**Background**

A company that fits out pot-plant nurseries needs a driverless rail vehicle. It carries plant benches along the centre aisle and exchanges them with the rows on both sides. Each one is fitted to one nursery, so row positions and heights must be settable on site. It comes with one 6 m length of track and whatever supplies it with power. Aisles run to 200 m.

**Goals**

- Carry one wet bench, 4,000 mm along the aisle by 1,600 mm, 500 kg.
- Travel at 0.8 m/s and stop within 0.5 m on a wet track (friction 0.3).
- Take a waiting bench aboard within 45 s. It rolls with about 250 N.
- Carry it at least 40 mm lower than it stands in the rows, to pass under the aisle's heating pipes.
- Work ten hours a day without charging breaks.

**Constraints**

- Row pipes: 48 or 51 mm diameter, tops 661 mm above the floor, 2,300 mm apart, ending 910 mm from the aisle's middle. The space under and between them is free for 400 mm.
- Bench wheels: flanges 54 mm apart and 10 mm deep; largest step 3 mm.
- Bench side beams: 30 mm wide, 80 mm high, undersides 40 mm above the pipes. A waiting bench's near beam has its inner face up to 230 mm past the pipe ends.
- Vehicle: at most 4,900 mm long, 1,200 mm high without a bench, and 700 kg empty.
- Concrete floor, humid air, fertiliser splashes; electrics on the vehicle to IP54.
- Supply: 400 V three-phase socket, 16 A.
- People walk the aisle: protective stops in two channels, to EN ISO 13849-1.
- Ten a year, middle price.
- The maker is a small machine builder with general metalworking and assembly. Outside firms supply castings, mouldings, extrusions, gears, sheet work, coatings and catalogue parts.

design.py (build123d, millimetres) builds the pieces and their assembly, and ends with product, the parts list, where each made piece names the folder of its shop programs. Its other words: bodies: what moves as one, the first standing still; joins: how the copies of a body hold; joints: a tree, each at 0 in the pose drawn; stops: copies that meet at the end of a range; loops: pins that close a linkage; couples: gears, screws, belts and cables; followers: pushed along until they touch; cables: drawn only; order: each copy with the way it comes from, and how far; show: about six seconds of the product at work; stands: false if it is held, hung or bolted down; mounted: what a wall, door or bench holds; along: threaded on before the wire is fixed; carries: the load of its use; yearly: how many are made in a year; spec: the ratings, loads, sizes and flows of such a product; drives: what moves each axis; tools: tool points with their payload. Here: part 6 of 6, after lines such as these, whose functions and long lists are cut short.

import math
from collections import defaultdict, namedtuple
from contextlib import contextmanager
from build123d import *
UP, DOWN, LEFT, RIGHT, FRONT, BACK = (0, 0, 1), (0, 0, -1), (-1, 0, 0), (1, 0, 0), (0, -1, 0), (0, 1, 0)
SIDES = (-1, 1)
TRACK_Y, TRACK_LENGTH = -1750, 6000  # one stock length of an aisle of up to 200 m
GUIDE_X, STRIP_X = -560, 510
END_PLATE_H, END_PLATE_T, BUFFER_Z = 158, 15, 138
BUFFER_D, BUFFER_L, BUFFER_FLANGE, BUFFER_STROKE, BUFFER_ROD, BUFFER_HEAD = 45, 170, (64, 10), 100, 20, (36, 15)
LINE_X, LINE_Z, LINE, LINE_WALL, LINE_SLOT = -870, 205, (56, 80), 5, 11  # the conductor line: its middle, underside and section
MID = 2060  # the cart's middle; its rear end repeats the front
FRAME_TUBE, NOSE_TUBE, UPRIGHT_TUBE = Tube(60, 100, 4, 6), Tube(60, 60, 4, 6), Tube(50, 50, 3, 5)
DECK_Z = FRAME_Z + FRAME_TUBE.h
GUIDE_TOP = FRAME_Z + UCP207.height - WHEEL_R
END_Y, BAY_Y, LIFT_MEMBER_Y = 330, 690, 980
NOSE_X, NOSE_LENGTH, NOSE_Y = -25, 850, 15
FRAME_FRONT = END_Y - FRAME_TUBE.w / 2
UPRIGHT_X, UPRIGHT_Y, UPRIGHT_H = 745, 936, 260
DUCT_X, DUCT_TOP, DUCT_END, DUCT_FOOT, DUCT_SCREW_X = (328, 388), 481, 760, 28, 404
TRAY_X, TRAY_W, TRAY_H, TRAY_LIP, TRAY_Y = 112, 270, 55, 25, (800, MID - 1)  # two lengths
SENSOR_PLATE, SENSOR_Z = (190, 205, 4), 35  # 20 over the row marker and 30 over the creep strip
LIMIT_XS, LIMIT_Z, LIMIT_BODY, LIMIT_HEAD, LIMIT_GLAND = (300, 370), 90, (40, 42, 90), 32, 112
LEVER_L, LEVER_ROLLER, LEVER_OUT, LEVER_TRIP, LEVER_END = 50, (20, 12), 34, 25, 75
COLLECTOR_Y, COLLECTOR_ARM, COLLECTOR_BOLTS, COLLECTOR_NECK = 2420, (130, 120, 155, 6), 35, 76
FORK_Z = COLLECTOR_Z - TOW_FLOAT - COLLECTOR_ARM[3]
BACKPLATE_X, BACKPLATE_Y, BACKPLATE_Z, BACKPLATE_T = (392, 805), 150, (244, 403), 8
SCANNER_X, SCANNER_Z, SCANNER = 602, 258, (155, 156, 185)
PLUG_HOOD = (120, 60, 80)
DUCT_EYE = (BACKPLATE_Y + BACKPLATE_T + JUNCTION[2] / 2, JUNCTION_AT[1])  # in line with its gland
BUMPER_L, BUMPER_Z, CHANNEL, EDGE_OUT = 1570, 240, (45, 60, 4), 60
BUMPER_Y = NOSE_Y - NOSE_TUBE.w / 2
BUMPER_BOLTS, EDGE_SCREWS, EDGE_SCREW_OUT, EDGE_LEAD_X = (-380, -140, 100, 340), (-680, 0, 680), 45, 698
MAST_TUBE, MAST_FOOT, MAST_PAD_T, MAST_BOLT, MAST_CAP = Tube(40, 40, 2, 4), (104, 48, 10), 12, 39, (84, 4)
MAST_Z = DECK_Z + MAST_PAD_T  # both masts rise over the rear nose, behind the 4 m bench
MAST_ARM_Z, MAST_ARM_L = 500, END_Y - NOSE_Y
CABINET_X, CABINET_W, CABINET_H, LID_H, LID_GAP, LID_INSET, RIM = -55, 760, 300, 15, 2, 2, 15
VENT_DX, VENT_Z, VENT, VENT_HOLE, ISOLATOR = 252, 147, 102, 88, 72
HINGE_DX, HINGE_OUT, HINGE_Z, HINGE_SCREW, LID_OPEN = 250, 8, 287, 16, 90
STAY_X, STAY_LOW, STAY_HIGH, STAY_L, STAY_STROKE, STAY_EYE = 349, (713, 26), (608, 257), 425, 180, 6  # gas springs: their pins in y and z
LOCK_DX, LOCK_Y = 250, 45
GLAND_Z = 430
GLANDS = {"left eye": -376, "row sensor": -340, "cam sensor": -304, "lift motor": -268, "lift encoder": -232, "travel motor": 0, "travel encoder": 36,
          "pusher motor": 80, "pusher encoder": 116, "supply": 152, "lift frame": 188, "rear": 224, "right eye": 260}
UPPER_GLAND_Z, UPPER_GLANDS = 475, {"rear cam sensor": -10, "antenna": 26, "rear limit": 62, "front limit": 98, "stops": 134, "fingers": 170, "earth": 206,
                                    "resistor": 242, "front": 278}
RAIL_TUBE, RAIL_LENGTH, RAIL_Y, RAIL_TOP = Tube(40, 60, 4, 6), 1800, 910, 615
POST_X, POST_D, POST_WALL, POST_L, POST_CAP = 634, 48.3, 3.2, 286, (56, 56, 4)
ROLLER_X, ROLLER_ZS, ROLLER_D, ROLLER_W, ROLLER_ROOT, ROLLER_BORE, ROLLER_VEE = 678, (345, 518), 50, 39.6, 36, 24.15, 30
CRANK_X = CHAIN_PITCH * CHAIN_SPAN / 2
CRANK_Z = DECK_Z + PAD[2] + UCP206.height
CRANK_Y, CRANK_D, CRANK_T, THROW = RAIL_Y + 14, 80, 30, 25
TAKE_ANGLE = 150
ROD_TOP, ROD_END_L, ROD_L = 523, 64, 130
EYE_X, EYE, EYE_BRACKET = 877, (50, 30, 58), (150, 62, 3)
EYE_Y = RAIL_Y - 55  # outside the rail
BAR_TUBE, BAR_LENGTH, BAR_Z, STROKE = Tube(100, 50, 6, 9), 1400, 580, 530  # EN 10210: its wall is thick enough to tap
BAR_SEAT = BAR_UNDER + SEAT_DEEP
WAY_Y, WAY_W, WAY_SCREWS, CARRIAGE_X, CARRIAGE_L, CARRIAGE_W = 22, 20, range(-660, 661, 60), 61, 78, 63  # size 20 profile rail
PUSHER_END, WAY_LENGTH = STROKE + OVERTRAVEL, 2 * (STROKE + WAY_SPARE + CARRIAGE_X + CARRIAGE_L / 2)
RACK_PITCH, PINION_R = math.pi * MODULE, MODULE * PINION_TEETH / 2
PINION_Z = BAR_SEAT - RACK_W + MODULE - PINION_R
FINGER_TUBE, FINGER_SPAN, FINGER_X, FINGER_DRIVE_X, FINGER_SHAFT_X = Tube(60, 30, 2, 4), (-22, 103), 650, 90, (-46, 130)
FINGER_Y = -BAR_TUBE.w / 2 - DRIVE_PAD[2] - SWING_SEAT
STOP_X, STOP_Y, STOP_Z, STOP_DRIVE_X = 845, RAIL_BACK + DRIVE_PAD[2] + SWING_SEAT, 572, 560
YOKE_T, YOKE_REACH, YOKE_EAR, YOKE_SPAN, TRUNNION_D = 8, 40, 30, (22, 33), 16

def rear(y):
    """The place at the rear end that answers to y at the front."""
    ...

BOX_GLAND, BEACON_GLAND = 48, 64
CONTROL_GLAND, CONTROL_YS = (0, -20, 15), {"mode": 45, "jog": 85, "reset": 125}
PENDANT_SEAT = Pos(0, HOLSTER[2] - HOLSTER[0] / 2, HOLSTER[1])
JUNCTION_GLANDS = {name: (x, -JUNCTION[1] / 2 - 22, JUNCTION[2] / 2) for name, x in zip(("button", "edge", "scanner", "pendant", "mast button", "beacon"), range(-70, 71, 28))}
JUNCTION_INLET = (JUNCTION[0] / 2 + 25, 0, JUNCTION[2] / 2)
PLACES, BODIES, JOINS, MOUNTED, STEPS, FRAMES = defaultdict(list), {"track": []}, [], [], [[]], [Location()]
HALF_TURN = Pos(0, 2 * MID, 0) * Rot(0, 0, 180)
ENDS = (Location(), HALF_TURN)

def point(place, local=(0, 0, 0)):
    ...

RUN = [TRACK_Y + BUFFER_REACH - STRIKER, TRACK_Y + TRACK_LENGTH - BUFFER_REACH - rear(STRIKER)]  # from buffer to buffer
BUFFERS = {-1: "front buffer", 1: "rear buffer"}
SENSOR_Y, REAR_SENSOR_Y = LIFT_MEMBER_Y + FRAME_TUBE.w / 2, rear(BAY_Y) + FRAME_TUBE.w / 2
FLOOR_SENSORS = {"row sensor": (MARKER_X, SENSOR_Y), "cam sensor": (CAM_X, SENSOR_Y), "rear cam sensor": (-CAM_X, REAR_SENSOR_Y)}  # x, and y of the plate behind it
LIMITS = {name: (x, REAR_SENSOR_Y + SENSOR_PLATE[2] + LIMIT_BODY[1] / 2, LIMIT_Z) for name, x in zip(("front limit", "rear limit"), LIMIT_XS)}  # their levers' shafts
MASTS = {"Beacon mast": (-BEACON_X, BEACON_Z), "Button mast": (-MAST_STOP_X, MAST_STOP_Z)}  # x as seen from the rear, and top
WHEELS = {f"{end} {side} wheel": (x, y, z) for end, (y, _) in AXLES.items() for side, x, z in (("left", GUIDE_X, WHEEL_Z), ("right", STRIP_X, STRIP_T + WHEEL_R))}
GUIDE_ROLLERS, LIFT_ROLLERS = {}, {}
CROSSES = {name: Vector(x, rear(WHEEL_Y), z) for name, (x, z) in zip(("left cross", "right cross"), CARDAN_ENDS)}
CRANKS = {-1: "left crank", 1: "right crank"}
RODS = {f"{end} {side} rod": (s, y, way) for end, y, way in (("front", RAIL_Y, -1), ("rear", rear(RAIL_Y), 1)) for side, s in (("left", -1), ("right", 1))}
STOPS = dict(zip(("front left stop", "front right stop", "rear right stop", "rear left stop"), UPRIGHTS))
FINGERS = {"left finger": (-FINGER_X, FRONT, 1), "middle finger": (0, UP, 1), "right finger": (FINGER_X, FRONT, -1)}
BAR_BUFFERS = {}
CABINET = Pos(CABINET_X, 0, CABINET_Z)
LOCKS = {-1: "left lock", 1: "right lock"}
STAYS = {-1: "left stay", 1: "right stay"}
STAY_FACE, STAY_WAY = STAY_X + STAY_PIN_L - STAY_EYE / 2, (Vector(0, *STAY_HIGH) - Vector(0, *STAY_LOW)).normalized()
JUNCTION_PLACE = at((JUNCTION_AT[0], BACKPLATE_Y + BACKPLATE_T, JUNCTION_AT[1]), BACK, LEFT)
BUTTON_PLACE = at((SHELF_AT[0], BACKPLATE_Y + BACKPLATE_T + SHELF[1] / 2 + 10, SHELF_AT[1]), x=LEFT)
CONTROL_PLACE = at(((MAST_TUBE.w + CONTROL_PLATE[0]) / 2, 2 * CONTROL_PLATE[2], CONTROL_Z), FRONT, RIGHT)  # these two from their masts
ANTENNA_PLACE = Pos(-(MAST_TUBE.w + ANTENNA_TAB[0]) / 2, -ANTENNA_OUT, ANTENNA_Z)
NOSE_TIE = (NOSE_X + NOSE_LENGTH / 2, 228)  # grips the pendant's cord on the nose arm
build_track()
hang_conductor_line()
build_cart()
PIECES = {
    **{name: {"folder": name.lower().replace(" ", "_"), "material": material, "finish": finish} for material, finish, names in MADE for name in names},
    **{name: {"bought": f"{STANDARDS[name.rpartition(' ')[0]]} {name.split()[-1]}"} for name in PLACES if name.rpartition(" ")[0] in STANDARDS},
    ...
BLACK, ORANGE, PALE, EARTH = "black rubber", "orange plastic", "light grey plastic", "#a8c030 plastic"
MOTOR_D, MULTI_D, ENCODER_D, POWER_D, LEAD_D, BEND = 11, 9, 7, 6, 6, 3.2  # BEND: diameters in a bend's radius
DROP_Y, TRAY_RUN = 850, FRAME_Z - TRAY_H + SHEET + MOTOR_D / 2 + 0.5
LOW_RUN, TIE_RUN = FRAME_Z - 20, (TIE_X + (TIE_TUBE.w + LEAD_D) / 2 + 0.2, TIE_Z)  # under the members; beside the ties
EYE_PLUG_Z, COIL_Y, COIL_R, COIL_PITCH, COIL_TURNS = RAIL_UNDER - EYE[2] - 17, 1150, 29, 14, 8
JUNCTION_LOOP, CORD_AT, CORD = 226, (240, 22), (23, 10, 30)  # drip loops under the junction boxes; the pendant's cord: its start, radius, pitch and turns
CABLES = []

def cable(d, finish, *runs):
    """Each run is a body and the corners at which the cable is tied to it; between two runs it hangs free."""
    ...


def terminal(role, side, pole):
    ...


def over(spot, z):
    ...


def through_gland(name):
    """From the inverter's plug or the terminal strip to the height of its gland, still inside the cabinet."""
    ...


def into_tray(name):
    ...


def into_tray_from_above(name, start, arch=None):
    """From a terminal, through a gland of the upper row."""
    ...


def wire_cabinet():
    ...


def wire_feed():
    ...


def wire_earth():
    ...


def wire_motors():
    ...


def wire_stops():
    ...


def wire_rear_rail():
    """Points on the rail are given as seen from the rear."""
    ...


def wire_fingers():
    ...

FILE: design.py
def wire_sensors():
    for name, s, hang in (("left eye", -1, [(0, 470), (42, 470), (42, 430)]), ("right eye", 1, [(0, 470), (48, 425)])):
        x, z, side, plug = GLANDS[name], DECK_Z + LEAD_D + 2, s * (UPRIGHT_X + (UPRIGHT_TUBE.w + LEAD_D) / 2 + 0.2), (s * (EYE_X + EYE[0] / 2), EYE_Y, EYE_PLUG_Z)
        cable(LEAD_D, PALE, ("cart", *through_gland(name), (x, 815, GLAND_Z), (x, 815, z), (side, 815, z), (side, UPRIGHT_Y, z),
                             *[(side + s * out, UPRIGHT_Y, high) for out, high in hang]), ("lift", over(plug, plug[2] - 15), plug))
    plugs = {name: (x, y - 20, SENSOR_Z + 67) for name, (x, y) in FLOOR_SENSORS.items()}
    for name in ("row sensor", "cam sensor"):
        x, plug = GLANDS[name], plugs[name]
        cable(LEAD_D, BLACK, ("cart", *through_gland(name), (x, DROP_Y, GLAND_Z), (x, DROP_Y, LOW_RUN), over(plug, LOW_RUN), plug))
    x, plug = UPPER_GLANDS["rear cam sensor"], plugs["rear cam sensor"]
    cable(LEAD_D, BLACK, ("cart", *into_tray_from_above("rear cam sensor", terminal("right terminals", 1, 4)), (x, rear(TRAY_Y[0]), TRAY_RUN), (x, plug[1], LOW_RUN), over(plug, LOW_RUN), plug))
    for (name, shaft), pole, before in zip(LIMITS.items(), (20, 13), (20, 8)):
        gland, y, z = over(shaft, LIMIT_Z + LIMIT_GLAND), REAR_SENSOR_Y - FRAME_TUBE.w - before, DECK_Z + LEAD_D
        cable(LEAD_D, BLACK, ("cart", *into_tray_from_above(name, terminal("right terminals", 1, pole)), (UPPER_GLANDS[name], y, TRAY_RUN),
                              (gland[0], y, TRAY_RUN), (gland[0], y, z), over(gland, z), gland))


def out_of_tray(x, d):
    """Up from the tray's rear end and over the drive member, clear of the cardan shaft."""
    y, z = rear(BAY_Y + 70), DECK_Z + d / 2 + 0.5
    return [(x, y, TRAY_RUN), (x, y, z), (x, y + 120, z)]


def from_junction(name, z):
    """Down from a gland of a junction box."""
    gland = point(JUNCTION_PLACE, JUNCTION_GLANDS[name])
    return [gland, over(gland, z)]


def wire_ends():
    inlet = point(JUNCTION_PLACE, JUNCTION_INLET)
    x, (y, z), duct, strip = UPPER_GLANDS["front"], DUCT_EYE, DUCT_X[0] + 20, terminal("right terminals", 1, 53)
    cable(MULTI_D, PALE, ("cart", strip, over(strip, UPPER_GLAND_Z), (x, strip[1] + 70, UPPER_GLAND_Z), (x, 815, UPPER_GLAND_Z), (duct, 815, z + 20), (duct, 700, z), (duct, y, z), inlet))
    x, inlet = GLANDS["rear"], point(HALF_TURN, inlet)
    cable(MOTOR_D, PALE, ("cart", *into_tray("rear"), *out_of_tray(x, MOTOR_D), (x, *inlet[1:]), inlet))
    hood = SCANNER_Z - PLUG_HOOD[2]
    gland, edge = (SCANNER_X, PLUG_HOOD[1] + 8, hood + 16), (EDGE_LEAD_X, BUMPER_Y - EDGE_SCREW_OUT, BUMPER_Z - CHANNEL[0] / 2 + CHANNEL[2])
    near, button = [point(BUTTON_PLACE, (-BOX_GLAND - out, 0, 18)) for out in (26, 0)]
    down, loop = from_junction("edge", hood - LEAD_D), edge[2] - 26  # the edge's lead loops in view under the bumper
    leads = [(ENCODER_D, [*from_junction("scanner", gland[2]), (gland[0], 130, gland[2]), gland]),
             (LEAD_D, [*down, (down[1][0], BUMPER_Y + 5, down[1][2]), (down[1][0], edge[1], loop), over(edge, loop), edge]),
             (LEAD_D, [*from_junction("button", JUNCTION_LOOP), over(near, JUNCTION_LOOP), near, button])]
    for end in ENDS:
        for d, corners in leads:
            cable(d, BLACK, ("cart", *[point(end, p) for p in corners]))


def to_mast_top(x, top, reach, start):
    """From the last tie to the gland of what stands on a mast."""
    out = NOSE_Y - reach - 25
    return [(*start, top - 100), (start[0], out, top - 40), (x, out, top + 18), (x, NOSE_Y - reach, top + 18)]


def from_rear(corners):
    """Points that are given as seen from the rear."""
    return [point(HALF_TURN, p) for p in corners]


def wire_beacon_mast():
    (x, top), lane, low, gland = MASTS["Beacon mast"], LEAD_D / 2 + 0.1, DECK_Z + LEAD_D / 2 + 1, UPPER_GLANDS["antenna"]
    side, socket = x - (MAST_TUBE.w + LEAD_D) / 2 - 0.2, point(Pos(x, NOSE_Y, 0) * ANTENNA_PLACE, (0, 0, -24))
    lead, coax = [[(side, END_Y + off, MAST_Z + 80), (side, END_Y + off, MAST_ARM_Z + off), (side, NOSE_Y + off, MAST_ARM_Z + off)] for off in (-lane, lane)]
    down, y = from_junction("beacon", DECK_Z - NOSE_TUBE.h - LEAD_D), FRAME_FRONT - 15
    cable(LEAD_D, BLACK, ("cart", *from_rear([*down, (side, *down[1][1:]), (side, y, down[1][2]), (side, y, MAST_Z), *lead, *to_mast_top(x, top, BEACON_GLAND, lead[-1][:2])])))
    up = [(-gland, END_Y, low + 8), (x - 110, END_Y + lane, low), *coax, over(coax[-1], top - 150), (side - 20, NOSE_Y, top - 115), over(socket, socket[2] - 50), socket]
    cable(LEAD_D, BLACK, ("cart", *into_tray_from_above("antenna", terminal("radio", 1, 0), 560), *out_of_tray(gland, LEAD_D), *from_rear(up)))


def wire_button_mast():
    (x, top), (arm, tie) = MASTS["Button mast"], NOSE_TIE

    def along_arm(name, d, s):
        """Up on to the nose arm, through its tie, and past the backplate's edge."""
        down, y, z = from_junction(name, JUNCTION_LOOP), tie + 45 - s * 6, DECK_Z + d / 2 + 0.2
        beside, lane, past = arm + NOSE_TUBE.w, arm + s * 3.6, BACKPLATE_X[0] - 10 + s * 4
        return [*down, (down[1][0], y, JUNCTION_LOOP), (beside, y, JUNCTION_LOOP), (beside, y, z), (lane, y, z), (lane, tie - 12, z), (past, BACKPLATE_Y + 22, z)]

    run, behind = along_arm("mast button", LEAD_D, 1), NOSE_Y - (MAST_TUBE.w + LEAD_D) / 2 - 0.2
    past, _, z = run[-1]
    cable(LEAD_D, BLACK, ("cart", *from_rear([*run, (past, behind, z), (x + 110, behind, z), (x, behind, MAST_Z + 70), *to_mast_top(x, top, BOX_GLAND, (x, behind))])))
    run, gland = along_arm("pendant", ENCODER_D, -1), point(Pos(x, NOSE_Y, 0) * CONTROL_PLACE * PENDANT_SEAT, CONTROL_GLAND)
    (past, _, z), (start, y), (r, pitch, turns) = run[-1], CORD_AT, CORD
    coil = [(start - k * pitch / 4, y + u * r, z + 2 * v * r) for k, (u, v) in enumerate([(-1, 0), (-1, 1), (1, 1), (1, 0)] * turns)][:-1]  # a spiral cord, which reaches 3.5 m
    last = over(coil[-1], z)
    cable(ENCODER_D, BLACK, ("cart", *from_rear([*run, (past, y + 60, z), (start, y + 60, z), *coil, last, (last[0] - 60, y, z), over(gland, gland[2] - 60), gland])))


wire_feed()
wire_cabinet()
wire_earth()
wire_motors()
wire_stops()
wire_rear_rail()
wire_fingers()
wire_sensors()
wire_ends()
wire_beacon_mast()
wire_button_mast()

# ================================================================ product
STAY_OPEN = Vector(0, CABINET_W + HINGE_OUT, HINGE_Z) + Vector(0, STAY_HIGH[0] - CABINET_W - HINGE_OUT, STAY_HIGH[1] - HINGE_Z).rotate(Axis.X, -LID_OPEN)
STAY_TRAVEL = (STAY_OPEN - Vector(0, *STAY_LOW)).length - math.dist(STAY_LOW, STAY_HIGH)
TRAVEL = [end + s * BUFFER_STROKE for s, end in zip(SIDES, RUN)]


def hinge(name, on, where, axis, **more):
    return {"name": name, "type": "hinge", "on": on, "moves": name, "at": list(where), "axis": list(axis), **more}


def slide(name, on, moves, where, axis, span, **more):
    return {"name": name, "type": "slide", "on": on, "moves": moves, "at": list(where), "axis": list(axis), "range": span, **more}


product = {
    "name": "Greenhouse bench transfer cart",
    "yearly": 10,
    "pieces": PIECES,
    "bodies": BODIES,
    "joins": JOINS,
    "joints": [
        slide("travel", "track", "cart", (GUIDE_X, MID, GUIDE_TOP), BACK, TRAVEL, lifts_off=True),  # up to 200 m
        slide("collector", "track", "collector", (LINE_X, COLLECTOR_Y, LINE_Z + LINE_WALL), BACK, TRAVEL),
        *[slide(name, "track", name, (GUIDE_X, TRACK_Y + (1 + s) * TRACK_LENGTH / 2, BUFFER_Z), (0, s, 0), [0, BUFFER_STROKE]) for s, name in BUFFERS.items()],
        *[hinge(name, "cart", centre, LEFT) for name, centre in WHEELS.items()],
        hinge("left cross", "rear left wheel", CROSSES["left cross"], UP),
        hinge("cardan tube", "left cross", CROSSES["left cross"], BACK),
        hinge("right cross", "cardan tube", CROSSES["right cross"], BACK),
        *[hinge(name, "cart", centre, UP) for name, centre in GUIDE_ROLLERS.items()],
        *[hinge(name, "cart", shaft, (-s, 0, 0), range=[0, LEVER_END]) for s, (name, shaft) in zip(SIDES, LIMITS.items())],
        hinge("left crank", "cart", (-CRANK_X, MID, CRANK_Z), BACK, range=[0, 180]),
        hinge("right crank", "cart", (CRANK_X, MID, CRANK_Z), BACK),
        *[hinge(name, CRANKS[s], (s * CRANK_X, y, CRANK_Z - THROW), BACK) for name, (s, y, _) in RODS.items()],
        slide("lift", "cart", "lift", (POST_X, RAIL_Y, ROLLER_ZS[1]), UP, [0, 2 * THROW]),
        *[hinge(name, "cart", centre, BACK) for name, centre in LIFT_ROLLERS.items()],
        slide("pusher", "lift", "pusher", (0, MID + WAY_Y, BAR_SEAT - 10), RIGHT, [-PUSHER_END, PUSHER_END]),
        hinge("pinion", "lift", (0, MID, PINION_Z), BACK),
        *[hinge(name, "pusher", (x, MID + FINGER_Y, BAR_Z), RIGHT if along == UP else LEFT, range=[0, 90]) for name, (x, along, _) in FINGERS.items()],
        *[hinge(name, "lift", point(end, (s * STOP_X, STOP_Y, STOP_Z)), LEFT if end is HALF_TURN else RIGHT, range=[0, 90]) for name, (end, s) in STOPS.items()],
        hinge("isolator", "cart", point(CABINET, (0, 0, VENT_Z)), FRONT, range=[0, 90], holds_by=["Isolator knob-1", "Isolator plate-1"]),
        hinge("lid", "cart", point(CABINET, (0, CABINET_W + HINGE_OUT, HINGE_Z)), LEFT, range=[0, LID_OPEN], after={name: 90 for name in LOCKS.values()}),
        *[hinge(name, "lid", point(CABINET, (s * LOCK_DX, LOCK_Y, CABINET_H)), UP, range=[0, 90], holds_by=[f"Lock plug-{k}", f"Lock barrel-{k}"]) for k, (s, name) in enumerate(LOCKS.items(), 1)],
        *[hinge(name, "cart", point(CABINET, (s * STAY_X, *STAY_LOW)), LEFT) for s, name in STAYS.items()],
        *[slide(name + " stroke", name, name + " tube", point(CABINET, (s * STAY_X, *STAY_LOW)), STAY_WAY, [0, round(STAY_TRAVEL, 1)]) for s, name in STAYS.items()],
    ],
    "stops": [
        *[{"joint": "travel", "at": end, "between": [f"Scraper holder-{k}", f"Buffer ram-{k}"]} for k, end in enumerate(TRAVEL, 1)],  # with the ram right in
        *[{"joint": "pusher", "at": -s * PUSHER_END, "between": [buffer, "Bed stop-1"]} for s, buffer in BAR_BUFFERS.items()],
        {"joint": "lid", "at": LID_OPEN, "between": ["Lid hinge leaf-1", "Fixed hinge leaf-1"]},
    ],
    "followers": [
        *[{"joint": name, "between": [f"Buffer ram-{k}", f"Scraper holder-{k}"], "toward": -1} for k, name in enumerate(BUFFERS.values(), 1)],
        *[{"joint": name, "between": [f"Limit lever-{k}", f"Limit cam-{k}"], "toward": -1} for k, name in enumerate(LIMITS, 1)],
    ],
    "loops": [
        {"between": ["cart", "collector"], "type": "slot", "at": [LINE_X, COLLECTOR_Y, FORK_Z + COLLECTOR_ARM[3] / 2], "axis": list(UP), "along": list(RIGHT)},
        *[{"between": ["right cross", "rear right wheel"], "at": list(CROSSES["right cross"] + Vector(0, 0, s * sum(YOKE_SPAN) / 2)), "axis": list(UP)} for s in SIDES],
        *[{"between": [name, "lift"], "at": [s * CRANK_X, y, ROD_TOP], "axis": list(BACK)} for name, (s, y, _) in RODS.items()],
        *[{"between": [name + " tube", "lid"], "at": list(point(CABINET, (s * STAY_X, *STAY_HIGH))), "axis": list(LEFT)} for s, name in STAYS.items()],
    ],
    "couples": [
        *[{"follows": name, "drive": "travel", "friction": True, "between": [f"Wheel tread-{k}", "Guide rail-1" if "left" in name else "Running strip-1"]}
          for k, name in enumerate(WHEELS, 1) if name != "rear right wheel"],  # the cardan shaft turns that one
        {"follows": "right crank", "drive": "left crank", "between": ["Sprocket-2", "Sprocket-1"], "belt": "Chain-1", "ratio": 1},
        {"follows": "pinion", "drive": "pusher", "ratio": math.degrees(1 / PINION_R), "between": ["Pinion-1", "Rack-1"]},
    ],
    "drives": [
        {"joint": "travel", "by": ["Travel gearbox-1", "Travel hollow shaft-1"], "rated": 880, "peak": 1600, "speed": 800, "brake": True},
        {"joint": "left crank", "by": ["Lift gearbox-1", "Lift hollow shaft-1"], "rated": 280, "peak": 420, "speed": 45, "brake": True},  # 20 mm/s at mid-stroke
        {"joint": "pusher", "by": ["Pusher gearbox-1", "Pusher hollow shaft-1"], "rated": 780, "peak": 1200, "speed": 192, "brake": True},  # 59 N m at 24.5 rpm
        *[{"joint": name, "by": [f"Swing drive-{k}", f"Swing output-{k}"], "rated": 12, "peak": 20, "speed": 90, "brake": True} for k, name in enumerate([*STOPS, *FINGERS], 1)],
    ],
    "tools": [{"on": "Front rail-1", "at": [0, MID, RAIL_TOP], "payload_kg": 500}],  # the bench stands on both rails
    "carries": [{"on": ["Front rail-1", "Rear rail-1"], "newtons": 4900}],
    # Supply: 400 V 3~ and earth from a socket of the greenhouse, which has its own 16 A fuse and residual-current breaker, by plug,
    #   4 x 2.5 mm2 and the end feed to the conductor line's four strips
    # The collector takes them from the line, 4 x 2.5 mm2, through isolator and main breaker, 10 A.
    # Earth: from the isolator's earth terminal to the terminal strips, and from there to a stud each on cabinet, lid and chassis;
    #   each motor is earthed by a core of its cable.
    # 400 V behind both contactors: three breakers and inverters; 2.4 A each, 3.6 A peak. Each inverter feeds its motor and
    #   brake by one screened cable (7 x 1.5 mm2) and reads its encoder by another; the travel inverter has the brake resistor.
    # 24 V 20 A from the power supply, through five fuses: heater (4 A); safety controller, speed monitor, safety relay and fan (2 A);
    #   controller and radio (4 A); sensors and beacon (4 A); and, over the contactors' fourth poles, seven reversing relays (12 A). Each relay feeds
    #   one swing drive, 3 A rated and 5 A peak, and trips after 2 s above 3.5 A; two run at a time at most.
    # The sensors' 24 V goes to the single strip, and on from there to the double strip for the scanners, the beacon and the other sensors.
    # Power boxes, 16 A a socket, each with two cores of 0.75 mm2 for a motor and three of 0.25 for its two end switches: on the bed for
    #   the four stops; on the pusher bar, by a spiral cord, for the three fingers.
    # Junction boxes, in cores: scanner 6 (supply, two OSSDs, two for the field), contact edge 2, stop button 4; 12 x 0.5 mm2 to the cabinet.
    #   At the rear also beacon 2, the mast's button 4 and the pendant 14 (stop 4, enabling switch 4, key 2, jog 2, reset, 24 V); the three
    #   stop buttons are put in series there, so 24 cores of a 25 x 0.34 mm2 go to the cabinet, and 28 of the 32 terminals are taken.
    # Interlocks: a side's stops rise only while both bench sensors of that side are clear; a bench is wider than they are apart, so
    #   nothing then lies between 800 and 904 from the middle. The rails go down, and the cart travels, only with both end sensors clear.
    #   Travel also needs the lift down, the fingers flat, the pusher within 10 of its middle by its absolute encoder and, with a bench
    #   over any sensor, all four stops on their upper end switches.
    # Radio: 50 ohm coaxial lead to the antenna on the beacon's mast.
    # Speed monitor: takes the travel encoder's own sine and cosine from an adapter ahead of the inverter. It reports, in two channels
    #   each: under 0.27 m/s, under 0.12 m/s, and the direction.
    # Safety controller, 24 of 28 inputs. Two each: those three; front scanner; rear scanner; the four stop buttons in series; front limit;
    #   rear limit; key switch; enabling switch; the safety relay, which watches the 8k2 of both contact edges. One each: reset; the
    #   contactors' mirror contacts. Six of eight outputs: safe torque off of each inverter, which closes its brake; the coils of both
    #   contactors; and a pair of opposite signals that chooses the scanners' field. A scanner stops the cart if these two are alike.
    #   A scanner has the cart braked at 1.2 m/s2 before the torque goes off: 0.36 m from full speed, reaction included, in a field of 0.8 m.
    #   The short field is chosen by measured speed alone, under 0.27 m/s; the cart then stops in 46 mm, within a contact edge's travel.
    #   The creep strips only ask the controller for 0.25 m/s: if that fails, the field stays long and stops the cart.
    #   Buttons, edges and limit switches also drop both contactors; the reset button brings them back, with both fields clear.
    # Pendant: taken from its holder, it is worked up to 3.5 m from the cart, outside the field. Its key shuts out the radio; the cart then
    #   jogs at 0.1 m/s while enabling and jog switch are held, with scanners and edges at work, and loses its torque at 0.12 m/s.
    #   Key and enabling switch together bridge a tripped limit switch, so that reset works, but only for travel away from that buffer.
    "cables": CABLES,
    "order": STEPS[0],
    "show": [
        {"light": True, "seconds": 0.1},
        {"move": {"middle finger": 90}, "seconds": 0.2},
        {"move": {"travel": -700}, "seconds": 0.7},
        {"move": {"left crank": TAKE_ANGLE, "front left stop": 90, "rear left stop": 90, "pusher": STROKE}, "seconds": 0.7},
        {"move": {"right finger": 90}, "seconds": 0.2},
        {"move": {"pusher": -STROKE}, "seconds": 0.8},
        {"move": {"right finger": 0}, "seconds": 0.2},
        {"move": {"pusher": FINGER_X - STROKE}, "seconds": 0.4},
        {"move": {"middle finger": 0}, "seconds": 0.2},
        {"move": {"pusher": -STROKE}, "seconds": 0.5},
        {"move": {"middle finger": 90}, "seconds": 0.2},
        {"move": {"pusher": FINGER_X - STROKE}, "seconds": 0.4},
        {"move": {"left finger": 90}, "seconds": 0.2},
        {"move": {"pusher": -90}, "seconds": 0.3},
        {"move": {"front right stop": 90, "rear right stop": 90}, "seconds": 0.2},
        {"move": {"left finger": 0}, "seconds": 0.2},
        {"move": {"left crank": 0, "pusher": 0}, "seconds": 0.4},
        {"move": {"travel": 100}, "seconds": 0.7},
    ],
    "stands": False,
    "mounted": MOUNTED,  # the strips and the marker are bonded and pinned to the concrete
    "spec": {
        "grams": 700000,
        "volts": 400, "watts": 1600, "hot": {"Cabinet heater-1": 70},
        "ip": 54,  # the cart's; the conductor line and the collector in it are IP23
        "work": [{"drive": "left crank", "by": "motor", "out": "lift", "travel": 2 * THROW, "newtons": 8000, "rated": 280000}],
    },
}
